We've been asked by a car maker for the steering intermediate shaft on a new model: the jointed shaft that takes the steering from the column, through the firewall, to the steering gear. Plan on 50,000 a year. The joint centres sit 310 mm apart in the car. Each joint bends 30 degrees, in planes 54 degrees apart, and the wheel still has to feel even. Both joints must turn freely at 35 degrees. The column and pinion are already in place when the fitter arrives, so the shaft must shorten by at least 50 mm. It needs that again in a crash. It should stay at the length he sets, not come apart under a 500 N pull, and ship in a carton of 430 x 100 x 100 mm.

The column and pinion ends are both 17.5 mm with 36 serrations. Each has a groove for an M8 x 1.25 pinch bolt with a 17 mm flange, tightened to 35 N m: 70 mm from the lower joint centre on the pinion, 43 mm from the upper one on the column. The bolts are the car's. The firewall cover is banded on to a round 74 mm seat behind an 84 mm flange, 130 mm up from the lower joint centre. The hole has to stay shut against water, fumes and engine noise while the shaft turns one and a half turns each way and shifts a few millimetres. The lower end lives with heat, road salt and spray.

Normal torque goes up to 80 N m, and we want 30,000 full reversals at that. It must take 200 N m without yielding anywhere, and lash must stay under 0.25 degrees. We have forging, casting, press work, machining, heat treatment, welding, coating and rubber and plastics moulding between our own shop and our suppliers, plus the usual catalogue bearings and seals.

# The design

**What the car asks of the shaft**

The torque cases are 80 N m for life and 200 N m without yielding. At a 30 degree bend a joint also bends the shaft: 200 × tan 30° = 115 N m. That moment is added in the tube, its weld and the inner shaft. The slide moves for fitting and in a crash, not with each turn of the wheel.

**1. Two cross joints, with the inner forks set 54 degrees apart**

Rubber disc couplings can't take a steady 30 degrees. Constant-velocity ball joints could, but each needs its own sealed boot, and the fixed bends let two plain cross joints do the job. One cross joint alone would vary between cos 30° = 0.87 and 1/cos 30° = 1.15. A second with an equal bend cancels this if the forks follow the bend planes. Forks in line would suit bends in one plane, so ours stand 54 degrees apart.

**2. A telescopic shaft that ships shut**

A fixed shaft would be 310 + 81 + 55 = 446 mm long, too long for the carton and impossible to fit. Ours has 250 mm between joint centres when shut and a stroke of 80 mm. It sits 60 mm out in the car.

Two flats would be the simplest slide. With flats 16 mm wide and 45 mm long, the edge pressure at 200 N m is 200,000 / (2/3 × 8² × 45) = 104 MPa, too much for a plastic film that is to quieten the slide. I choose a module 1 spline with 22 tooth places. Twenty teeth, with 1.9 mm of contact height and about 42 mm of full length, give 200,000 / (11.4 × 20 × 1.9 × 42) = 11 MPa from torque. Bending adds pressure at the head's ends, which is still to be worked out.

- Two teeth are left out and a land fills their place, so the halves go together in one phase only.
- The 45 mm splined head stays inside the tube at both ends of the stroke: 82.3 to 127.3 mm from the mouth when shut, 2.3 to 47.3 mm when open.
- A polyamide film, shaved to 0.08 mm, leaves 0.01 mm of play a flank, or 0.11 degrees.
- A bow spring in the head presses on the land with 230 N. At a friction of 0.1 on two faces it drags with 46 N, against about 20 N for the whole shaft's weight, so the set length holds.

**3. Tube and inner shaft**

The tube is S355, 32 mm outside, with 3.27 mm of wall behind the grooves. Torsion of 52 MPa and bending of 60 MPa combine to about 108 MPa at 200 N m. A 30 mm tube would see 162 MPa, and the toe of its weld would yield in small spots at 200 N m and tire too soon. The mouth tapers over 5.4 mm, so that it still enters the shaft yoke's neck. The inner shaft is tempered 23MnB4. Its 20 mm waist sees 127 MPa in torsion and 147 MPa in bending, together 265 MPa against a yield of 640 MPa. Fillets of 2 mm ease its ends.

The tube's end is pressed 6 mm into the tube yoke's collar and welded. The collar's back face is 4 mm wide, for a fillet with 3 mm legs: 200,000 / (2π × 16² × 2.12) = 59 MPa in the throat from torque, and bending adds up to 115,000 / (π × 16² × 2.12) = 67 MPa. The inner shaft's teeth are pressed into the shaft yoke and carry the torque there at under 60 MPa. A weld in a V inside the fork retains them.

**4. Crosses in needle cups**

The crosses have 10 mm trunnions in bought 10 x 15 x 8 cups. The needles bear 16.1 mm from the centre on average, so a cup carries 200,000 / (2 × 16.1) = 6.2 kN, and 7.2 kN at a 30 degree bend. The cups are pressed in 0.04 mm tight, which closes their play, then staked four times. A worn joint therefore means a new shaft.

Each cup stands 2.5 mm out of its ear. About a fifth of the needle track is unbacked, but a narrower fork would hinder the 35 degree bend.

**5. Clamp yokes that one bolt both tightens and locks**

Each clamp yoke has a through serrated bore, a slit and a lug on each side of it. The bolt axis lies 12 mm off the bore's, so the bolt's edge stands 0.75 mm inside the 17.5 mm serration circle and lies in the mating groove. The yoke can't pull off while the bolt is in. The M8 thread is about 11 mm long or more.

**6. A firewall boot that holds still while the tube turns**

A plain rubber grommet on the tube would be dragged round, and a stiff one would gape when the shaft shifts. So the band holds a drawn steel shell, and the tube turns in a PA6 bush with 0.2 mm of clearance a side at its tighter end. Two rubber folds join the bush to the shell. One would shut the hole; the second encloses air against noise. A ring clamps both hubs on the bush, which takes the squeeze and leaves the tube free. A lip with 0.5 mm of grip a side wipes the tube at the engine end.

**Making the pieces**

- **Yokes:** forged from 23MnB4, hardened and tempered to the inner shaft's 640 MPa, then machined. The clamp and tube yokes keep 5 degrees of draft on their flat sides. C45 or S355 would yield in small spots at 200 N m.
- **Tube:** turned from drawn tube and broached right through. The bore must be open at both ends.
- **Inner shaft:** turned and hobbed from 25 mm bar, pocket milled, film coated at 0.13 mm and shaved.
- **Slide spring:** bent from flat wire and tumbled.
- **Crosses:** forged 16MnCr5, turned, case-hardened and ground.
- **Boot shell:** drawn DC01 with generous bends. The hoop inside the second fold is sawn from steel tube.
- **Bellows:** EPDM, moulded on the shell and on the hoop. Lip and cup seals are NBR.
- **Bush, ring and end plug:** injection moulded; the bush and the plug have shallow snap beads.
- **Bought:** eight needle cups. The car supplies bolts and band.

**Putting it together**

1. Press and weld the tube yoke on the tube, with its ears set to the land. Press and weld the shaft yoke on the inner shaft. Coat both; shave the film.
2. Press the second fold, on its hoop, into the shell that carries the outer bellows.
3. Push the bush, with its lip, through both hubs and snap on the ring.
4. Grease the bush and slide the boot over the tube's mouth.
5. Build the upper joint. Each cross sinks one trunnion into an ear and swings in past the eased tip of the other. Press in the cups with their seals and stake them.
6. Grease the spline, lay in the spring, enter the shaft, leave it extended and stake four grooves at the tube's mouth.
7. Snap in the end plug, then build the lower joint and paint over its cups.
8. Test lash, bending drag and sliding force.

**Check against the brief**

| Target | Verdict |
|---|---|
| 310 mm between joints, shortens 50 mm | Met: 60 mm available for fitting and, once drawn out to 310 mm, again in a crash |
| Carton 430 x 100 x 100 mm | Met: 386 mm long shut, 84 mm across |
| Even drive at the given bends | Met by the fork phase; other bend planes would bring back a ripple |
| Free at 35 degrees | To be tested: estimated gap 0.5 mm, against which the forgings' tolerance must be worked out |
| Clamp and firewall interfaces | Met in size: 17.5 mm with 36 serrations, M8 at 70 and 43 mm, spot faces of 20 and 18 mm for the 17 mm flange, 74 mm seat and 84 mm flange at 130 mm. The lugs' stress at 35 N m isn't shown and must be calculated |
| Keeps its set length | Met by calculation: 46 N of drag |
| 500 N pull | To be tested: the stakes should hold about 2.5 kN |
| Lash under 0.25 degrees | To be tested: 0.11 degrees in the spline at nominal size, but about 0.012 mm more play a flank would use up the rest, so broaching and shaving need limits that prevent it |
| 200 N m with no yielding | Missed: the needle cups are loaded above their static rating, as told below. With yokes of C45 and S355 and a 30 mm tube, small spots would also yield at the cup seats, fork roots, tube weld's toe and the end of the column yoke's slit. The yokes are therefore 23MnB4 at 640 MPa, and the 32 mm tube relieves the weld's toe; the stress at these spots, the staking and the softening beside the welds must still be worked out and tested |
| 30,000 reversals at 80 N m | To be tested: with a 30 mm tube the weld's toe would have the least margin, with an estimated 32,000 to 44,000, too little for steering. At 32 mm the tube's section is ((32⁴ − 25.46⁴) / 32) / ((30⁴ − 25.46⁴) / 30) = 1.5 times as strong, for about 1.5³ = 3.4 times the life, or 109,000 to 150,000 |
| Hole shut to water, fumes and noise | To be tested: the 32 mm tube leaves each fold 1 mm less room than a 30 mm one would |
| Heat, road salt and spray | To be tested: the yokes and tube are painted, but clamp bores and threads stay bare and need a protection chosen before release. The buyer must also name the temperature for the rubber and plastics |
| 50,000 a year | Not shown: forging and moulding suit it, but cycle times and capacity must be worked out |

The cups also need the supplier's word: 7.2 kN slightly exceeds a static rating of about 6.9 kN. Wider cups would thin the ears round them, so they must be longer instead, with a rating clearly above 7.2 kN, and go on the proof test. The trunnions lengthen with them and must still swing in past the ears.

The model that follows still has the short cups. They and the open sums for 200 N m hold up its release, because a driver could lose the steering.

design.py (build123d, millimetres) builds the pieces and their assembly, and ends with product, the parts list, where each made piece names the folder of its shop programs. Its other words: bodies: what moves as one, the first standing still; joins: how the copies of a body hold; joints: a tree, each at 0 in the pose drawn; holds_by: the pair that keeps a setting, or hand, or load; stops: copies that meet at the end of a range; order: each copy with the way it comes from, and how far; show: about six seconds of the product at work; stands: false if it is held, hung or bolted down; mounted: what a wall, door or bench holds; set: formed after fitting; tube: a soft hose that may be pinched shut; part_of: the larger machine; yearly: how many are made in a year; spec: the ratings, loads, sizes and flows of such a product.

FILE: design.py
"""Intermediate steering shaft: two universal joints, a sliding spline and a firewall boot."""
from math import acos, asin, atan2, cos, degrees, pi, radians, sin, tan

from build123d import *


# Joints. Every yoke has its origin at the cross, its body along +X and its ears on Y.
EAR_R, EAR_IN, EAR_OUT, FORK_R = 11.5, 14.5, 22, 4
EASE, EASE_FROM = 1, 3  # each ear's tip is eased inside, so that the cross can swing in
CUP_D, CUP_TOP = 15, 20  # the 15 x 40 steering joint
CUP_MOUTH, CUP_FLOOR, CUP_TIGHT, CUP_PLAY = 12, 0.9, 0.04, 0.03  # pressing the cup in closes its play
STAKE_W, STAKE_REACH, STAKE_H, STAKE_ANGLES = 2, 0.8, 0.8, (-160, -20, 20, 160)
CUP_WALL, NEEDLES_FROM = 0.8, 13.5  # the cup's mouth stands out of the ear and holds the seal
PIN_D, PIN_END, PIN_CHAMFER = 10, 19, 0.3  # trunnions
SHOULDER_D, SHOULDER_END, CROSS_ROUND = 11.2, 11.6, 0.5
ARM_D, ARM_END, HUB_R = 12.5, 9, 7.5
SEAL_D = 14.8  # no wider than the cup, with which it passes through the ear
SEAL_GRIP, SEAL_CLEAR = 0.25, 0.2

# Clamps: steering serration 17.5 x 36, pinch bolt M8 x 1.25
SERRATION_D, SERRATION_BORE, SERRATIONS, BORE_CHAMFER = 17.5, 16.5, 36, 1.2
BOLT_D, BOLT_Y, THREAD_MOUTH, PAD_R = 8, -12, 9, 8.5
BOLT_CLEAR, SEAT_Z = 9, -11.5  # clearance hole and spot face for the bolt's 17 mm flange
PINION_SEAT_D, COLUMN_SEAT_D = 20, 18  # the first takes off the whole pad, the second leaves a sound rim on the lug
SAW_D, SAW_Y = 80, -36.5  # the slit's run-out inside

# Forged bodies, a row every ROW_PITCH: half width on +Y, on -Y, half height, fullness on +Y, on -Y (2 is round)
ROW_PITCH, CLAMP_R = 6, 12.5
DRAFT = 5  # leaves a slight ridge along the dies' parting
PINION = dict(length=81, root=27.5, bolt_x=70, pad=1.2, seat_d=PINION_SEAT_D, slit=3, saw_x=78, rows=[
    *[(EAR_OUT, EAR_OUT, CLAMP_R, 14, 14)] * 4,  # ears
    *[(width, width, CLAMP_R, full, full) for width, full in ((21.5, 14), (20, 11), (18, 8), (16, 5))],  # taper
    (14, 14.5, CLAMP_R, 3, 3), (13, 15, CLAMP_R, 2.2, 2.3),  # neck
    *[(CLAMP_R, lug, CLAMP_R, 2, full) for lug, full in ((19.5, 2.8), (24, 3.6), (25, 3.8), (22, 4), (16, 4))]])
COLUMN = dict(length=55, root=25, bolt_x=43, pad=0, seat_d=COLUMN_SEAT_D, slit=2, saw_x=51, rows=[
    *[(EAR_OUT, EAR_OUT, CLAMP_R, 14, 14)] * 4,
    (21.5, EAR_OUT, CLAMP_R, 6, 10), (19, 22.5, CLAMP_R, 3.5, 9), (14.5, 25.5, CLAMP_R, 2.4, 8), (13, 27.5, CLAMP_R, 2, 8),
    *[(CLAMP_R, lug, CLAMP_R, 2, full) for lug, full in ((26.5, 7), (22.5, 5), (15, 3))]])

# Tube yoke and shaft yoke
TUBE_YOKE_ROOT, COLLAR_D, COLLAR_FROM, COLLAR_TO, COLLAR_ROUND = 26, 41, 35, 40, 0.5
TUBE_YOKE_ROWS = [(width, width, height, full, full) for width, height, full in (
    (EAR_OUT, 13, 9), (EAR_OUT, 13, 8), (EAR_OUT, 13.5, 6), (EAR_OUT, 15, 4), (EAR_OUT, 17.5, 2.6),  # ears
    (20, 19, 2), *[(19.5, 19.5, 2)] * 5)]  # they blend into a round neck inside the collar, which is cut to length
ROOT_MOUTH_R, PLUG_RIM_D, PLUG_FACE = 13, 20.6, 28
PLUG_D, PLUG_WALL, PLUG_TIGHT, PLUG_BARB = 19, 1.5, 0.2, 0.35
SHAFT_EAR, SHAFT_YOKE_ROOT, FLANGE_BACK, NECK_D, NECK_TO, NECK_ROUND = 13, 25.5, 31, 35, 40, 1.5
SOCKET, SOCKET_TIGHT = 6, 0.08  # in the collar, for the tube's knurled end
RECESS, RECESS_D = 3, 30.6  # in the neck, for the tube's mouth when the slide is shut
PLUG_LAND = TUBE_YOKE_ROOT + ROOT_MOUTH_R - PLUG_RIM_D / 2 - PLUG_FACE
PLUG_BEAD_AT = COLLAR_TO - SOCKET - PLUG_FACE + 0.2
PLUG_L = PLUG_BEAD_AT + 2.3

TUBE_D, TUBE_L = 32, 179
STROKE, FITTED = 80, 60  # in the car it is drawn out by FITTED, which is its travel for fitting and in a crash
MODULE, TEETH, SHIFT, PRESSURE_ANGLE = 1, 22, 0.4, 20  # greased sliding spline
FILM_COATED, FILM, FLANK_PLAY = 0.13, 0.08, 0.01  # the polyamide film on the teeth is put on thick and shaved to size
MASTER_TEETH, MASTER_W, MASTER_FLAT, MASTER_LAND = (5, 6), 6, 10.2, 10.6  # two teeth left out on +Y fix the phase
SPLINE_BORE, LEAD_IN, LEAD_IN_D, EDGE = 21, 5.4, 27.5, 0.5  # the lead-in also lets the mouth into the neck's recess
MOUTH_STAKE, DENT_R, STAKED_GROOVES = 2, 13, (3, 8, 14, 19)
SPLINE_L, WAIST_D, WAIST_ROUND, SEAT_TIGHT, WELD_BEVEL = 45, 20, 2, 0.02, 3.5
WAIST_L = STROKE + MOUTH_STAKE + 0.3  # the stakes meet the teeth's ends on the waist's fillet
SEAT_L = NECK_TO - RECESS - SHAFT_YOKE_ROOT
FLANK_GAP, PITCH_R = FILM + FLANK_PLAY, MODULE * TEETH / 2
TIP_R, ROOT_R = PITCH_R + (1 + SHIFT) * MODULE, PITCH_R - (1.25 - SHIFT) * MODULE
GROOVE_R = TIP_R + 0.25 * MODULE + FILM

LEAF_W, LEAF_T, LEAF_LEG, LEAF_R, LEAF_BEND, LEAF_FREE = 5.5, 1.5, 14, 40, 9, 4
LEAF_RISE = (LEAF_R - LEAF_T / 2) * (1 - cos(radians(LEAF_BEND / 2))) + LEAF_LEG * sin(radians(LEAF_BEND / 2))
POCKET_L, POCKET_AT, POCKET_FLOOR = 39, WAIST_L + SPLINE_L / 2, MASTER_LAND - LEAF_T - LEAF_RISE

# Boot, along z from the back of its flange. It stands square to the shaft, as moulded; its folds let it lean.
SHELL_D, SHELL_FLANGE_D, SHELL_T, SHELL_BEND = 74, 84, 1.2, 2.5
SHELL_L, SHELL_HOLE_D = 33, 63
BAND_FROM, BAND_BEAD, BAND_PROUD, BAND_TO, BAND_WIDE = 28, 31, 0.8, 38.5, 3.5
SEAM_R, SEAM_Z, NOSE_R, NOSE_Z, NOSE_ROUND = 29.8, 45, (22.6, 27.8), 53, 3
LIP_TO, LIP_RIBS = 52.5, 4
FLASH_W, FLASH_H, FLASH_AT = 0.6, 0.4, -110  # the mould's seam across the band
FOLD_T, HUB_D, HUB_SPLIT = 1.6, 43, 31
RUBBER_GRIP, HUB_SQUEEZE, LIP_GRIP = 0.4, 0.8, 0.5
RIM_FROM, RIM_TO, CREST_R, CREST_Z, CREST_ROUND = 4, 15, (23, 27), 39, 2.4
HOOP_D, HOOP_T, HOOP_L = 68, 1.5, 7
BUSH_BORE, BUSH_D, BUSH_FLANGE_D, BUSH_FROM, BUSH_NECK, BUSH_TO = 32.4, 37.5, 41, 18, 43, 45
GREASE_GROOVES, BARB, RING_Z, RING_T, RING_SKIRT = 12, 0.5, 21, 2, 3

LOWER_X = 130
UPPER_X = LOWER_X - COLLAR_TO + SOCKET - TUBE_L + RECESS - NECK_TO
TILT, ROLL, PHASE = 2.5, -15, 36
# In the car both joints bend equally, in planes that lie as far apart as the inner forks do, so the drive is even
BEND, BEND_PLANES = 30, 90 - PHASE
LOWER_ROCK, LOWER_SWING, UPPER_ROCK, UPPER_SWING = 5.5, 14, 0, 86


def turned(points, radii=(), axis=Axis.Z):
    """A solid of revolution from (radius, height) corners; radii rounds those that it names by index."""
    plane = Plane.XZ if axis == Axis.Z else Plane.YX
    with BuildPart() as part:
        with BuildSketch(plane) as profile:
            Polygon(*points, align=None)
            for index, radius in dict(radii).items():
                fillet(profile.vertices().sort_by_distance(points[index])[0], radius)
        revolve(axis=axis)
    return part.part


def half_section(far, near, height, far_fullness, near_fullness):
    """The upper half of a forged section, whose sides lean in from the parting by the draft."""
    points = []
    for step in range(25):
        c, s = cos(step * pi / 24), sin(step * pi / 24)
        width, fullness = (far, far_fullness) if c > 0 else (near, near_fullness)
        size = (abs(c) ** fullness + abs(s) ** fullness) ** (-1 / fullness)
        lean = (1 - (2 / fullness) ** 3) * tan(radians(DRAFT)) * height * s * size
        points.append(((width - lean) * c * size, height * s * size))
    return Edge.make_spline([Vector(p) for p in points], parameters=list(range(25)))


def lofted_body(rows):
    """A yoke's solid body: a round nose that becomes the ears, then its rows."""
    *_, height, full, _ = rows[0]
    nose = [(-EAR_R * sin(a), (width, width, height * cos(a), full, full))
            for a in map(radians, (84, 70, 56, 40, 21)) for width in [EAR_OUT * (1 - sin(a) ** (2 * full)) ** (1 / full)]]
    with BuildPart() as body:
        for x, row in nose + [(k * ROW_PITCH, row) for k, row in enumerate(rows)]:
            with BuildSketch(Plane.YZ.offset(x)):
                with BuildLine():
                    add(half_section(*row))
                    mirror(about=Plane.XZ)
                make_face()
        loft()
    return body.part


def forked(body, root, staked):
    """Cuts the fork and both cup seats into a body; four stakes in each ear hold the cup."""
    with BuildPart() as yoke:
        add(body)
        with BuildSketch():
            RectangleRounded(2 * root, 2 * EAR_IN, FORK_R)
            with Locations((-EASE_FROM - EAR_R, 0)):
                RectangleRounded(2 * EAR_R, 2 * (EAR_IN + EASE), FORK_R)
        extrude(amount=2 * EAR_OUT, both=True, mode=Mode.SUBTRACT)
        Cylinder(CUP_D / 2, 3 * EAR_OUT, rotation=(90, 0, 0), mode=Mode.SUBTRACT)
        for ear in (Plane.XZ, -Plane.XZ) if staked else ():
            places = [Rot(0, 0, angle) * Pos(CUP_D / 2, 0) for angle in STAKE_ANGLES]
            with BuildSketch(ear.offset(CUP_TOP)), Locations(places):
                Rectangle(2 * STAKE_REACH, STAKE_W)
            extrude(amount=STAKE_H)
            with BuildSketch(ear.offset(CUP_TOP + STAKE_H)), Locations(places):
                Rectangle(2 * STAKE_REACH, STAKE_W)
            extrude(amount=EAR_OUT - CUP_TOP, mode=Mode.SUBTRACT)
    return yoke.part


def serration():
    """The corners of the clamps' toothed bore."""
    tooth = [(SERRATION_BORE, -0.42), (SERRATION_D, -0.08), (SERRATION_D, 0.08), (SERRATION_BORE, 0.42)]
    return [(d / 2 * cos(a), d / 2 * sin(a))
            for k in range(SERRATIONS) for d, part in tooth for a in [2 * pi * (k + part) / SERRATIONS]]


def clamp_body(rows, bolt_x, pad, **_):
    """A clamp yoke's outside as forged."""
    top = CLAMP_R + pad
    with BuildPart() as body:
        add(lofted_body(rows))
        if pad:
            with Locations((bolt_x, BOLT_Y)):
                add(turned([(0, -top), (PAD_R, -top), (PAD_R + 2, -8), (PAD_R + 2, 8), (PAD_R, top), (0, top)], {1: 2, 4: 2}))
    return body.part


def clamp_yoke(sizes, staked):
    length, top, mouth_r = sizes["length"], CLAMP_R + sizes["pad"], SERRATION_BORE / 2 + BORE_CHAMFER
    seat_r = sizes["seat_d"] / 2
    with BuildPart() as yoke:
        add(forked(clamp_body(**sizes), sizes["root"], staked))
        split(bisect_by=Plane.YZ.offset(length), keep=Keep.BOTTOM)
        with BuildSketch(Plane.YZ.offset(length)):
            Polygon(*serration(), align=None)
        extrude(amount=-length, mode=Mode.SUBTRACT)
        add(turned([(0, length - mouth_r), (mouth_r, length), (0, length)], axis=Axis.X), mode=Mode.SUBTRACT)
        with Locations((sizes["bolt_x"], BOLT_Y)):
            add(turned([(0, -top - 1), (seat_r, -top - 1), (seat_r, SEAT_Z), (BOLT_CLEAR / 2, SEAT_Z), (BOLT_CLEAR / 2, 0),
                        (BOLT_D / 2, 0), (BOLT_D / 2, top - (THREAD_MOUTH - BOLT_D) / 2), (THREAD_MOUTH / 2 + 1, top + 1),
                        (0, top + 1)]), mode=Mode.SUBTRACT)
        with BuildSketch(), Locations((sizes["saw_x"] + length / 2, SAW_Y)):
            SlotCenterToCenter(length, SAW_D)
        extrude(amount=sizes["slit"] / 2, both=True, mode=Mode.SUBTRACT)
    return yoke.part


def make_pinion_yoke(staked=True):
    return clamp_yoke(PINION, staked)


def make_column_yoke(staked=True):
    return clamp_yoke(COLUMN, staked)


def root_mouth(root):
    """A countersink in the fork's root: the plug's seat in the tube yoke, the weld's bevel in the shaft yoke."""
    r = ROOT_MOUTH_R + 0.5
    return turned([(0, EAR_R), (r, EAR_R), (r, root - 0.5), (0, root + ROOT_MOUTH_R)], axis=Axis.X)


def make_tube_yoke(staked=True):
    with BuildPart() as yoke:
        add(forked(lofted_body(TUBE_YOKE_ROWS), TUBE_YOKE_ROOT, staked))
        add(turned([(0, COLLAR_FROM - 5), (COLLAR_D / 2 - 2.5, COLLAR_FROM - 5), (COLLAR_D / 2, COLLAR_FROM),
                    (COLLAR_D / 2, COLLAR_TO + 5), (0, COLLAR_TO + 5)], axis=Axis.X))
        split(bisect_by=Plane.YZ.offset(COLLAR_TO), keep=Keep.BOTTOM)
        fillet(yoke.faces().sort_by(Axis.X)[-1].edges(), COLLAR_ROUND)
        with Locations(Plane.YZ.offset(COLLAR_TO)):
            CounterBoreHole(PLUG_D / 2, (TUBE_D - SOCKET_TIGHT) / 2, SOCKET, COLLAR_TO)
        add(root_mouth(TUBE_YOKE_ROOT), mode=Mode.SUBTRACT)
    return yoke.part


def shaft_yoke_body(back=FLANGE_BACK):
    """A round flange and neck, with two ears cut from the same cylinder."""
    neck, front, high = NECK_D / 2, SHAFT_YOKE_ROOT - 2.5, EAR_OUT + 1
    with BuildPart() as body:
        add(turned([(0, -high), (EAR_OUT, -high), (EAR_OUT, back), (neck, back), (neck, NECK_TO), (0, NECK_TO)],
                   {3: NECK_ROUND, 4: NECK_ROUND}, Axis.X))
        with BuildSketch(Plane.XZ) as side:
            Ellipse(EAR_R, SHAFT_EAR)
            Polygon((0, SHAFT_EAR), (0, -SHAFT_EAR), (front, -SHAFT_EAR), (front + 1.5, -high), (NECK_TO, -high), (NECK_TO, high),
                    (front + 1.5, high), (front, SHAFT_EAR), align=None)
            fillet(side.vertices().filter_by_position(Axis.X, front, front), 5)
        extrude(amount=high, both=True, mode=Mode.INTERSECT)
    return body.part


def make_shaft_yoke(staked=True):
    with BuildPart() as yoke:
        add(forked(shaft_yoke_body(), SHAFT_YOKE_ROOT, staked))
        with Locations(Plane.YZ.offset(NECK_TO)):
            Hole(RECESS_D / 2, RECESS)
        with BuildSketch(Plane.ZY.offset(-NECK_TO)):
            add(splined_bore(-SEAT_TIGHT / 2))
        extrude(amount=NECK_TO, mode=Mode.SUBTRACT)
        add(root_mouth(SHAFT_YOKE_ROOT), mode=Mode.SUBTRACT)
    return yoke.part


def cross_of(arm):
    with BuildPart() as cross:
        Sphere(HUB_R, rotation=(0, 0, 45))
        with PolarLocations(0, 4):
            add(arm, rotation=(0, 90, 0))
        joints = cross.edges().filter_by(lambda edge: edge.geom_type != GeomType.LINE and max(map(abs, edge @ 0.5)) < ARM_END - 1)
        fillet(joints, 1)
    return cross.part


def make_cross():
    return cross_of(turned([(0, 0), (ARM_D / 2, 0), (ARM_D / 2, ARM_END), (SHOULDER_D / 2, ARM_END), (SHOULDER_D / 2, SHOULDER_END),
                            (PIN_D / 2, SHOULDER_END), (PIN_D / 2, PIN_END - PIN_CHAMFER), (PIN_D / 2 - PIN_CHAMFER, PIN_END),
                            (0, PIN_END)], {3: CROSS_ROUND, 5: CROSS_ROUND}))


def make_needle_cup():
    r, bore, floor = (CUP_D + CUP_TIGHT) / 2, (PIN_D + CUP_PLAY) / 2, CUP_TOP - CUP_FLOOR
    return turned([(r - CUP_WALL, CUP_MOUTH), (r, CUP_MOUTH), (r, CUP_TOP), (4, CUP_TOP), (3.6, CUP_TOP - 0.2), (2, CUP_TOP - 0.2),
                   (1.2, CUP_TOP - 0.4), (0, CUP_TOP - 0.4), (0, PIN_END), (1.5, PIN_END), (2.3, floor), (bore, floor),
                   (bore, NEEDLES_FROM), (r - CUP_WALL, NEEDLES_FROM)], {1: 0.4, 2: 0.5})


def make_cup_seal():
    """Is pressed into the cup's mouth. One lip runs on the trunnion, a second on the cross's shoulder, with grease between."""
    r, spigot, low, top = SEAL_D / 2, CUP_D / 2 - CUP_WALL + SEAL_GRIP, ARM_END + SEAL_CLEAR, NEEDLES_FROM - SEAL_CLEAR
    pin, shoulder, pocket = PIN_D / 2 - SEAL_GRIP, SHOULDER_D / 2 - SEAL_GRIP, SHOULDER_D / 2 + SEAL_CLEAR
    outside = [(ARM_D / 2, low), (r, low), (r, CUP_MOUTH), (spigot, CUP_MOUTH), (spigot, top)]
    lips = [(pin, top), (pin, top - 0.6), (pocket, SHOULDER_END + SEAL_CLEAR), (pocket, SHOULDER_END - SEAL_CLEAR),
            (shoulder, SHOULDER_END - 0.7), (shoulder, low + 0.8)]
    return turned(outside + lips, {1: 0.5})


def flank(inner, outer, gap, count=3):
    """Points on an involute flank of the spline, stood off by gap."""
    involute = lambda angle: tan(angle) - angle
    alpha = radians(PRESSURE_ANGLE)
    half = (pi / 2 + 2 * SHIFT * tan(alpha) + 2 * gap / MODULE / cos(alpha)) / TEETH + involute(alpha)
    radii = [inner + (outer - inner) * k / (count - 1) for k in range(count)]
    angles = {r: half - involute(acos(min(1, PITCH_R * cos(alpha) / r))) for r in radii}
    return [(r * cos(a), r * sin(a)) for r, a in angles.items()]


def spline_section(inner, outer, gap, without=()):
    points = flank(inner, outer, gap)
    with BuildSketch() as tooth:
        with BuildLine():
            ThreePointArc(points)
            Line(points[0], (0, 0))
            mirror(about=Plane.XZ)
            ThreePointArc(points[2], (outer, 0), (points[2][0], -points[2][1]))
        make_face()
    with BuildSketch() as section:
        Circle(inner)
        with Locations([Rot(0, 0, 360 * k / TEETH) for k in range(TEETH) if k not in without]):
            add(tooth.sketch)
    return section.sketch


def splined_bore(gap):
    """What the broach takes out. A flat land stands in place of the master teeth's grooves."""
    with BuildSketch() as bore:
        add(spline_section(SPLINE_BORE / 2, GROOVE_R, gap, MASTER_TEETH))
        Rectangle(MASTER_W + 2, MASTER_LAND, align=(Align.CENTER, Align.MIN))
    return bore.sketch


def make_tube(staked=True):
    """From its mouth at z = 0, with lead-ins for the boot's lip and for the film, to the weld, whose wall the teeth stiffen."""
    r, bore = TUBE_D / 2, SPLINE_BORE / 2
    with BuildPart() as tube:
        add(turned([(bore, EDGE), (bore + EDGE, 0), (LEAD_IN_D / 2, 0), (r, LEAD_IN), (r, TUBE_L - EDGE), (r - EDGE, TUBE_L),
                    (bore, TUBE_L)]))
        extrude(splined_bore(FLANK_GAP), TUBE_L, mode=Mode.SUBTRACT)
        if staked:  # punches from outside close four grooves at the mouth, so that the shaft can't pull out
            grooves = [Rot(0, 0, 360 * k / TEETH) for k in STAKED_GROOVES]
            with BuildSketch(), Locations([groove * Pos((PITCH_R + DENT_R) / 2, 0) for groove in grooves]):
                Rectangle(DENT_R - PITCH_R, 2.4)
            extrude(amount=MOUTH_STAKE)
            with BuildSketch(), Locations([groove * Pos(r, 0) for groove in grooves]):
                Rectangle(2 * (r - DENT_R), 2)
            extrude(amount=MOUTH_STAKE, mode=Mode.SUBTRACT)
    return tube.part


def make_inner_shaft():
    """The tube's mouth is at z = 0. The teeth below are pressed into the shaft yoke, those above the waist slide"""
    r, waist, nose, end = TIP_R + 1, WAIST_D / 2, ROOT_R - EDGE, WAIST_L + SPLINE_L
    with BuildPart() as shaft:
        with BuildSketch(Plane.XY.offset(-SEAT_L)):
            add(spline_section(ROOT_R, TIP_R, 0))
        extrude(amount=SEAT_L + end)
        add(turned([(waist, -EDGE), (r, -EDGE), (r, WAIST_L), (waist, WAIST_L)], {0: WAIST_ROUND, 3: WAIST_ROUND}), mode=Mode.SUBTRACT)
        add(turned([(TIP_R - WELD_BEVEL, -SEAT_L), (r, -SEAT_L), (r, WELD_BEVEL + 1 - SEAT_L)]), mode=Mode.SUBTRACT)
        add(turned([(nose, end), (r, end - r + nose), (r, end)]), mode=Mode.SUBTRACT)
        with BuildSketch(Plane.XZ.offset(-r)):
            Rectangle(MASTER_W, 2 * end)
        extrude(amount=r - MASTER_FLAT, mode=Mode.SUBTRACT)
        with BuildSketch(Plane.XZ.offset(-r)), Locations((0, POCKET_AT)):
            SlotOverall(POCKET_L, MASTER_W, rotation=90)
        extrude(amount=r - POCKET_FLOOR, mode=Mode.SUBTRACT)
    return shaft.part


def leaf_path():
    """The middle line of the slide spring as it sits, with its crest at the origin."""
    half = radians(LEAF_BEND / 2)
    knee = Vector(LEAF_R * sin(half), LEAF_R * (cos(half) - 1))
    foot = knee + LEAF_LEG * Vector(cos(half), -sin(half))
    return [Vector(-foot.X, foot.Y), Vector(-knee.X, knee.Y), Vector(0, 0), knee, foot]

def make_slide_spring():
    """Stands on its ends in the shaft's pocket and presses its crest on the tube's land"""
    points = leaf_path()
    with BuildPart() as leaf:
        with BuildSketch():
            with BuildLine():
                Line(points[:2])
                ThreePointArc(points[1:4])
                Line(points[3:])
            trace(line_width=LEAF_T)
        extrude(amount=LEAF_W / 2, both=True)
    return leaf.part


def make_end_plug():
    """Seals the spline, from its face at z = 0. A bead behind the bore draws its rim into the mouth."""
    r, inner, rim, bead = (PLUG_D + PLUG_TIGHT) / 2, PLUG_D / 2 - PLUG_WALL, PLUG_RIM_D / 2, PLUG_D / 2 + PLUG_BARB
    back, end = -PLUG_BEAD_AT, -PLUG_L
    outside = [(0, 0), (rim, 0), (rim, -PLUG_LAND), (r, r - rim - PLUG_LAND), (r, back), (bead, back), (bead, back - 0.4), (r - 0.4, end)]
    return turned(outside + [(inner + 0.15, end), (inner, -PLUG_WALL), (0, -PLUG_WALL)], {9: 0.5})

def make_boot_shell():
    r, flange, hole, t = SHELL_D / 2, SHELL_FLANGE_D / 2, SHELL_HOLE_D / 2, SHELL_T
    outside = [(flange, t), (r, t), (r, SHELL_L), (hole, SHELL_L)]
    inside = [(hole, SHELL_L - t), (r - t, SHELL_L - t), (r - t, 0), (flange, 0)]
    return turned(outside + inside, {1: SHELL_BEND, 2: SHELL_BEND + t, 5: SHELL_BEND, 6: SHELL_BEND + t})


def make_outer_bellows():
    """A band round the shell's end, and a fold that rolls forward and back to a hub on the bush."""
    r, bore, t, (nose_in, nose_out) = SHELL_D / 2, BUSH_D / 2 - RUBBER_GRIP, FOLD_T, NOSE_R
    skin, foot = SHELL_HOLE_D / 2 - BAND_PROUD, BAND_TO - 2
    band = [(skin, SHELL_L - 2 * SHELL_T), (r - 2 * SHELL_T, BAND_FROM), (r + BAND_PROUD, BAND_FROM), (r + BAND_PROUD, BAND_BEAD),
            (r, BAND_BEAD + 0.5), (r - 0.3, BAND_TO), (r - BAND_WIDE, BAND_TO), (skin + t, foot)]
    outside = [(SEAM_R + 0.4, SEAM_Z), (SEAM_R, SEAM_Z), (nose_out, NOSE_Z), (nose_in, NOSE_Z)]
    hub = [(BUSH_FLANGE_D / 2 + 0.3, BUSH_NECK + HUB_SQUEEZE), (bore, BUSH_NECK + HUB_SQUEEZE), (bore, HUB_SPLIT), (HUB_D / 2, HUB_SPLIT)]
    inside = [(HUB_D / 2 + 0.2, BUSH_NECK - 3), (nose_in + 0.8 * t, NOSE_Z - t), (nose_out - 0.8 * t, NOSE_Z - t), (skin, foot)]
    with BuildPart() as bellows:
        add(turned(band + outside + hub + inside,
                   {5: 1, 6: 0.8, 10: NOSE_ROUND, 11: NOSE_ROUND, 17: NOSE_ROUND - t, 18: NOSE_ROUND - t}))
        with BuildSketch(Plane.XZ):
            Polygon(*[(x + FLASH_H, z) for x, z in band[2:5]], (r, BAND_TO - 1), (r - 1, BAND_TO - 1), (r - 1, BAND_FROM), align=None)
            mirror(about=Plane.YZ)
        extrude(amount=FLASH_W / 2, both=True)
        add(make_boot_shell(), mode=Mode.SUBTRACT)
    return bellows.part


def make_hoop():
    """Backs the rim of the second fold, so that it is squeezed against the shell"""
    with BuildPart() as hoop:
        with BuildSketch(Plane.XY.offset(RIM_FROM)):
            Circle(HOOP_D / 2)
            Circle(HOOP_D / 2 - HOOP_T, mode=Mode.SUBTRACT)
        extrude(amount=HOOP_L)
    return hoop.part


def make_inner_bellows():
    """The second fold, vulcanised on its hoop and pressed into the shell"""
    r, bore, t, (crest_in, crest_out) = SHELL_D / 2 - SHELL_T + RUBBER_GRIP, BUSH_D / 2 - RUBBER_GRIP, FOLD_T, CREST_R
    back, front, hoop, step = RING_Z + RING_T - HUB_SQUEEZE, HUB_SPLIT + HUB_SQUEEZE, HOOP_D / 2, RIM_FROM + HOOP_L
    rim = [(hoop - HOOP_T, step), (hoop, step), (hoop, RIM_FROM), (r, RIM_FROM), (r, step + 1), (r - 2.5, RIM_TO)]
    outside = [(crest_out, CREST_Z), (crest_in, CREST_Z)]
    hub = [(HUB_D / 2 - 0.5, front), (bore, front), (bore, back), (HUB_D / 2, back), (HUB_D / 2, HUB_SPLIT - 4)]
    inside = [(crest_in + 0.8 * t, CREST_Z - t), (crest_out - 0.8 * t, CREST_Z - t)]
    return turned(rim + outside + hub + inside, {6: CREST_ROUND, 7: CREST_ROUND, 13: CREST_ROUND - t, 14: CREST_ROUND - t})


def make_bush():
    """Runs on the tube in silicone grease and carries both folds; its bore and grease grooves have draft"""
    r, bore, length = BUSH_D / 2, BUSH_BORE / 2, BUSH_TO - BUSH_FROM
    draft = length * tan(radians(0.6))
    with BuildPart() as bush:
        add(turned([(bore + draft, BUSH_FROM), (r - 0.2, BUSH_FROM), (r + BARB, RING_Z - 0.8), (r + BARB, RING_Z), (r, RING_Z),
                    (r, BUSH_NECK), (BUSH_FLANGE_D / 2, BUSH_NECK), (BUSH_FLANGE_D / 2, BUSH_TO), (bore, BUSH_TO)], {5: 0.8}))
        with Locations((0, 0, BUSH_FROM + length / 2)), PolarLocations(bore - 0.6, GREASE_GROOVES):
            Cone(1 + draft, 1, length, mode=Mode.SUBTRACT)
    return bush.part


def make_retaining_ring():
    """Snaps behind the bush's barb and squeezes the hubs of both folds against its flange"""
    bore, skirt, top = BUSH_D / 2 + 0.05, HUB_D / 2 - RUBBER_GRIP, RING_Z + RING_T
    return turned([(bore, RING_Z), (skirt + 1.6, RING_Z), (skirt + 1.5, top + RING_SKIRT), (skirt + 0.2, top + RING_SKIRT),
                   (skirt, top), (bore + 0.3, top), (bore, top - 0.6)], {1: 1, 4: 0.6})


def make_lip_seal():
    """A ribbed cone, vulcanised on the bush's face, that wipes the tube."""
    base, lip = BUSH_FLANGE_D / 2, TUBE_D / 2 - LIP_GRIP
    run, rise = (base - lip - 1.2) / (LIP_RIBS - 1), (LIP_TO - BUSH_TO) / LIP_RIBS
    ribs = [(base - k * run, BUSH_TO + (k + top) * rise) for k in range(LIP_RIBS) for top in (0, 1)]
    return turned(ribs + [(lip, LIP_TO), (lip, LIP_TO - 1), (base - 2.8, BUSH_TO)], {2 * k + 1: 0.6 for k in range(LIP_RIBS)})


AXLE = Pos(0, 0, SHELL_FLANGE_D / 2 * cos(radians(TILT))) * Rot(0, TILT, 0) * Rot(ROLL, 0, 0)
ALONG = Rot(0, 90, 0)  # lays a round piece's z along the shaft
BACKWARD = Rot(0, 0, 180) * Rot(-90, 0, 0)  # points a yoke's body to -x, its ears upright
BOOT = AXLE * ALONG
LOWER = AXLE * Pos(LOWER_X, 0, 0)
LOWER_CROSS = LOWER * Rot(0, 0, LOWER_ROCK)
UPPER = AXLE * Pos(UPPER_X, 0, 0) * Rot(PHASE, 0, 0)
SLIDE = UPPER * ALONG * Pos(0, 0, NECK_TO - RECESS)
UPPER_CROSS = UPPER * Rot(0, UPPER_ROCK, 0)
YOKES = {"Tube yoke-1": LOWER * BACKWARD, "Pinion yoke-1": LOWER_CROSS * Rot(0, LOWER_SWING, 0),
         "Shaft yoke-1": UPPER, "Column yoke-1": UPPER_CROSS * Rot(0, 0, UPPER_SWING) * BACKWARD}
EARS = [yoke * Rot(side, 0, 0) for yoke in YOKES.values() for side in (90, -90)]

if __name__ == "__main__":
    cross, cup, seal = make_cross(), make_needle_cup(), make_cup_seal()
    assembly = Compound(children=[
        BOOT * make_boot_shell(),  # Boot shell-1
        BOOT * Rot(0, 0, FLASH_AT) * make_outer_bellows(),  # Outer bellows-1
        BOOT * make_hoop(),  # Hoop-1
        BOOT * make_inner_bellows(),  # Inner bellows-1
        BOOT * make_bush(),  # Bush-1
        BOOT * make_retaining_ring(),  # Retaining ring-1
        BOOT * make_lip_seal(),  # Lip seal-1
        SLIDE * make_tube(),  # Tube-1
        SLIDE * make_inner_shaft(),  # Inner shaft-1
        SLIDE * Pos(0, MASTER_LAND - LEAF_T / 2, POCKET_AT) * ALONG * make_slide_spring(),  # Slide spring-1
        BOOT * Pos(0, 0, LOWER_X - PLUG_FACE) * make_end_plug(),  # End plug-1
        YOKES["Tube yoke-1"] * make_tube_yoke(),  # Tube yoke-1
        YOKES["Pinion yoke-1"] * make_pinion_yoke(),  # Pinion yoke-1
        YOKES["Shaft yoke-1"] * make_shaft_yoke(),  # Shaft yoke-1
        YOKES["Column yoke-1"] * make_column_yoke(),  # Column yoke-1
        *[place * ALONG * cross for place in (LOWER_CROSS, UPPER_CROSS)],  # Cross
        *[ear * cup for ear in EARS[:4]],  # Black needle cup
        *[ear * cup for ear in EARS[4:]],  # Needle cup
        *[ear * seal for ear in EARS],  # Cup seal
    ])


def point(place, *at):
    return list((place * Pos(*at)).position)


def way(place, *along):
    return list(Vector(point(place, *along)) - place.position)


def hinge(name, on, moves, place, axis, **more):
    return {"name": name, "type": "hinge", "on": on, "moves": moves, "at": point(place, 0, 0, 0), "axis": way(place, *axis), **more}


def cups(*numbers):
    return [f"Black needle cup-{n}" if n <= 4 else f"Needle cup-{n - 4}" for n in numbers]


def seals(*numbers):
    return [f"Cup seal-{n}" for n in numbers]


def slid(copy, side, travel):
    return {"put": [copy], "from": way(AXLE, side, 0, 0), "travel": travel}


def bearings(*numbers):
    """Each cup gets its seal on the bench, and both are pressed in through the ear."""
    return [step for n in numbers for out in [way(EARS[n - 1], 0, 0, 1)] for step in (
        {"group": f"bearing {n}", "steps": [{"put": cups(n)}, {"put": seals(n), "from": [-v for v in out], "travel": 5}]},
        {"put": [f"@bearing {n}"], "from": out, "travel": 20})]


# A cross leaves a yoke by sinking one trunnion deep into its ear, and swinging the other out past the second ear.
SINK, SWING_AT, SWING, SWING_SIDE, SWING_OUT = 6.7, (-8.5, 17.9, 0), 31, 0.3, [(-6.4, -9.1, 0), (-30, 0, 0)]


def cross_in(cross, yoke):
    return {"put": [cross], "turn": {"at": point(yoke, -1000, 0, 0), "axis": way(yoke, 0, 0, 1), "angle": degrees(SINK / 1000)},
            "at": point(yoke, *SWING_AT), "lead": -SWING_SIDE * 360 / SWING,
            "path": [way(yoke, *move) for move in [(0, 0, SWING_SIDE), *SWING_OUT]]}


def yoke_on(name, yoke, fold=0, there=()):
    """The same moves, made by the yoke. A folded one is first turned straight, and the rest of the joint sinks into it."""
    straight = yoke * Rot(0, fold, 0)
    sink = {"turn": {"at": point(yoke, -1000, 0, 0), "axis": way(yoke, 0, 0, 1), "angle": -degrees(SINK / 1000)}}
    unfold = {"turn": {"at": point(yoke, 0, 0, 0), "axis": way(yoke, 0, 1, 0), "angle": fold},
              "aside": {copy: way(straight, 0, SINK, 0) for copy in there}}
    return {"put": [name], **(unfold if fold else sink), "lead": SWING_SIDE * 360 / SWING,
            "at": point(straight * Pos(0, 0 if fold else -SINK, 0), *SWING_AT),
            "path": [way(straight, 0, 0, SWING_SIDE), *[way(straight * Rot(0, 0, SWING + 180), *move) for move in SWING_OUT]]}


def steering(angle):
    """The joints when the shaft has turned by angle, while both clamp yokes keep the directions that they have in the car."""
    lower, upper = (Vector(way(Rot(-angle - lead, 0, 0) * Rot(0, 0, BEND), 1, 0, 0)) for lead in (0, PHASE + BEND_PLANES))
    return {"steer": angle,
            "lower rock": degrees(atan2(lower.Y, lower.X)) - LOWER_ROCK, "lower swing": -degrees(asin(lower.Z)) - LOWER_SWING,
            "upper rock": -degrees(atan2(upper.Z, upper.X)) - UPPER_ROCK, "upper swing": degrees(asin(upper.Y)) - UPPER_SWING}


# Angles from straight at which yoke meets yoke
LIMITS = {"lower rock": (-102, 102), "lower swing": (-108.5, 108.5), "upper rock": (-100.5, 98.5), "upper swing": (-101.5, 101.5)}
POSE = {"lower rock": LOWER_ROCK, "lower swing": LOWER_SWING, "upper rock": UPPER_ROCK, "upper swing": UPPER_SWING}
RANGES = {name: [limit - POSE[name] for limit in limits] for name, limits in LIMITS.items()}
# Weldable, yield 640 MPa: the shaft's bar is bought tempered, the yokes are hardened and tempered after forging
TEMPERED_STEEL = "bolt steel 23MnB4"
BLACK, GREY, RUBBER = "#2b2b2e paint", "#45423f paint", "black rubber"
CUP = {"bought": "drawn-cup needle bearing, closed end, 10 x 15 x 8, greased", "material": "bearing steel 100Cr6", "grams": 6}

product = {
    "name": "Intermediate steering shaft",
    "yearly": 50000,
    "pieces": {
        "Pinion yoke": {"folder": "pinion_yoke", "material": TEMPERED_STEEL, "finish": BLACK, "set": True},
        "Column yoke": {"folder": "column_yoke", "material": TEMPERED_STEEL, "finish": GREY, "set": True},
        "Tube yoke": {"folder": "tube_yoke", "material": TEMPERED_STEEL, "finish": BLACK, "set": True},
        "Shaft yoke": {"folder": "shaft_yoke", "material": TEMPERED_STEEL, "finish": GREY, "set": True},
        "Tube": {"folder": "tube", "material": "structural steel S355", "finish": BLACK, "set": True},
        "Inner shaft": {"folder": "inner_shaft", "material": TEMPERED_STEEL, "finish": BLACK},  # the coat is polyamide powder
        "Slide spring": {"folder": "slide_spring", "material": "spring steel", "finish": "blackened steel"},
        "Cross": {"folder": "cross", "material": "case-hardening steel 16MnCr5", "finish": "blackened steel"},
        "Needle cup": CUP | {"finish": "steel"},
        "Black needle cup": CUP | {"finish": BLACK},  # the same cup, painted over after staking
        "Cup seal": {"folder": "cup_seal", "material": "rubber NBR", "finish": RUBBER},
        "End plug": {"folder": "end_plug", "material": "PP", "finish": "#4d7580 plastic"},
        "Boot shell": {"folder": "boot_shell", "material": "steel DC01", "finish": GREY},
        "Outer bellows": {"folder": "outer_bellows", "material": "rubber EPDM", "finish": RUBBER},
        "Hoop": {"folder": "hoop", "material": "mild steel S235", "finish": "zinc steel"},
        "Inner bellows": {"folder": "inner_bellows", "material": "rubber EPDM", "finish": RUBBER},
        "Bush": {"folder": "bush", "material": "PA6", "finish": "black plastic"},
        "Retaining ring": {"folder": "retaining_ring", "material": "PA6", "finish": "black plastic"},
        "Lip seal": {"folder": "lip_seal", "material": "rubber NBR", "finish": RUBBER},
    },
    "bodies": {
        "boot": ["Boot shell-1", "Outer bellows-1", "Hoop-1", "Inner bellows-1", "Bush-1", "Retaining ring-1", "Lip seal-1"],
        "tube": ["Tube-1", "Tube yoke-1", "End plug-1", *cups(1, 2), *seals(1, 2)],
        "lower cross": ["Cross-1"],
        "pinion yoke": ["Pinion yoke-1", *cups(3, 4), *seals(3, 4)],
        "shaft": ["Inner shaft-1", "Slide spring-1", "Shaft yoke-1", *cups(5, 6), *seals(5, 6)],
        "upper cross": ["Cross-2"],
        "column yoke": ["Column yoke-1", *cups(7, 8), *seals(7, 8)],
    },
    "joins": [
        # The knurl is pressed in with the master land set to the ears. A MAG fillet with legs of 3 lies on the collar's
        # back face, which is 4 wide; the bead isn't drawn
        ["Tube-1", "Tube yoke-1", "press"],
        ["Tube-1", "Tube yoke-1", "weld"],
        # The teeth carry the torque. A MAG weld fills the V round the shaft's end in the fork; the bead isn't drawn
        ["Inner shaft-1", "Shaft yoke-1", "press"],
        ["Inner shaft-1", "Shaft yoke-1", "weld"],
        ["End plug-1", "Tube yoke-1", "press"],
        ["End plug-1", "Tube yoke-1", "snap"],
        ["Outer bellows-1", "Boot shell-1", "overmould"],
        ["Inner bellows-1", "Hoop-1", "overmould"],
        ["Lip seal-1", "Bush-1", "overmould"],
        ["Inner bellows-1", "Boot shell-1", "press"],
        ["Bush-1", "Outer bellows-1", "press"],
        ["Bush-1", "Inner bellows-1", "press"],
        ["Retaining ring-1", "Bush-1", "snap"],
        *[[yoke, cup, how] for k, yoke in enumerate(YOKES) for cup in cups(2 * k + 1, 2 * k + 2) for how in ("press", "stake")],
        *[[*seals(n), *cups(n), "press"] for n in range(1, 9)],
    ],
    "joints": [
        # The car's pinion and column carry the shaft; the bush only rides on the tube, and can also slide along it
        hinge("steer", "boot", "tube", AXLE * Pos(HUB_SPLIT, 0, 0), (1, 0, 0), holds_by=["Lip seal-1", "Tube-1"]),
        {"name": "slide", "type": "slide", "on": "tube", "moves": "shaft", "at": point(SLIDE, 0, 0, POCKET_AT),
         "axis": way(AXLE, -1, 0, 0), "range": [0, STROKE], "holds_by": ["Slide spring-1", "Tube-1"]},
        # These swing with the work; the seals' light drag only keeps a loose yoke from flopping
        hinge("lower rock", "tube", "lower cross", LOWER, (0, 0, 1), range=RANGES["lower rock"],
              after={"lower swing": -LOWER_SWING}, holds_by=[*seals(1), "Cross-1"]),
        hinge("lower swing", "lower cross", "pinion yoke", LOWER_CROSS, (0, 1, 0), range=RANGES["lower swing"],
              after={"lower rock": -LOWER_ROCK}, holds_by=[*seals(3), "Cross-1"]),
        hinge("upper rock", "shaft", "upper cross", UPPER, (0, 1, 0), range=RANGES["upper rock"],
              after={"upper swing": -UPPER_SWING}, holds_by=[*seals(5), "Cross-2"]),
        hinge("upper swing", "upper cross", "column yoke", UPPER_CROSS, (0, 0, 1), range=RANGES["upper swing"],
              holds_by=[*seals(7), "Cross-2"]),
    ],
    "stops": [
        {"joint": "slide", "at": 0, "between": ["Shaft yoke-1", "Tube-1"]},
        {"joint": "slide", "at": STROKE, "between": ["Inner shaft-1", "Tube-1"]},
        *[{"joint": name, "at": at, "between": ["Pinion yoke-1", "Tube yoke-1"] if "lower" in name else ["Column yoke-1", "Shaft yoke-1"]}
          for name, ends in RANGES.items() for at in ends],
    ],
    "order": [
        {"put": ["Tube-1"]},
        slid("Tube yoke-1", 1, 20),
        {"group": "boot", "steps": [
            {"put": ["Boot shell-1"]},
            slid("Outer bellows-1", 1, 30),
            {"group": "fold", "steps": [{"put": ["Hoop-1"]}, slid("Inner bellows-1", 1, 15)]},
            slid("@fold", -1, 45),
            {"group": "bush", "steps": [{"put": ["Bush-1"]}, slid("Lip seal-1", 1, 10)]},
            slid("@bush", 1, 40),
            slid("Retaining ring-1", -1, 35)]},
        slid("@boot", -1, 145),
        {"group": "shaft", "steps": [
            {"put": ["Inner shaft-1"]},
            slid("Shaft yoke-1", -1, 20),
            cross_in("Cross-2", YOKES["Shaft yoke-1"]), *bearings(5, 6),
            yoke_on("Column yoke-1", YOKES["Column yoke-1"], UPPER_SWING,
                    ["Inner shaft-1", "Shaft yoke-1", "Cross-2", *cups(5, 6), *seals(5, 6)]), *bearings(7, 8),
            {"put": ["Slide spring-1"], "from": way(SLIDE, 0, 1, 0), "travel": 10}]},
        slid("@shaft", -1, 135),  # greased; then the tube's mouth is staked, with the shaft drawn out
        slid("End plug-1", 1, 50),
        cross_in("Cross-1", YOKES["Tube yoke-1"]),
        yoke_on("Pinion yoke-1", YOKES["Pinion yoke-1"]), *bearings(1, 2, 3, 4),
    ],
    "show": [
        {"move": steering(0), "seconds": 1},
        {"move": {"slide": STROKE}, "seconds": 0.8},
        {"move": {"slide": FITTED}, "seconds": 0.3},
        *[{"move": steering(angle), "seconds": 0.22, "steady": True} for angle in range(20, 361, 20)],
    ],
    "stands": False,
    "mounted": ["Boot shell-1"],
    "part_of": "car steering",
    "spec": {
        "mates": [["Pinion yoke-1", "M8"], ["Column yoke-1", "M8"]],  # the pinch bolts belong to the car
        # Torque and pull act from clamp to clamp, not against the boot
        "loads": [{"joint": "steer", "newton_metres": 200}, {"joint": "slide", "newtons": 500}],
    },
}
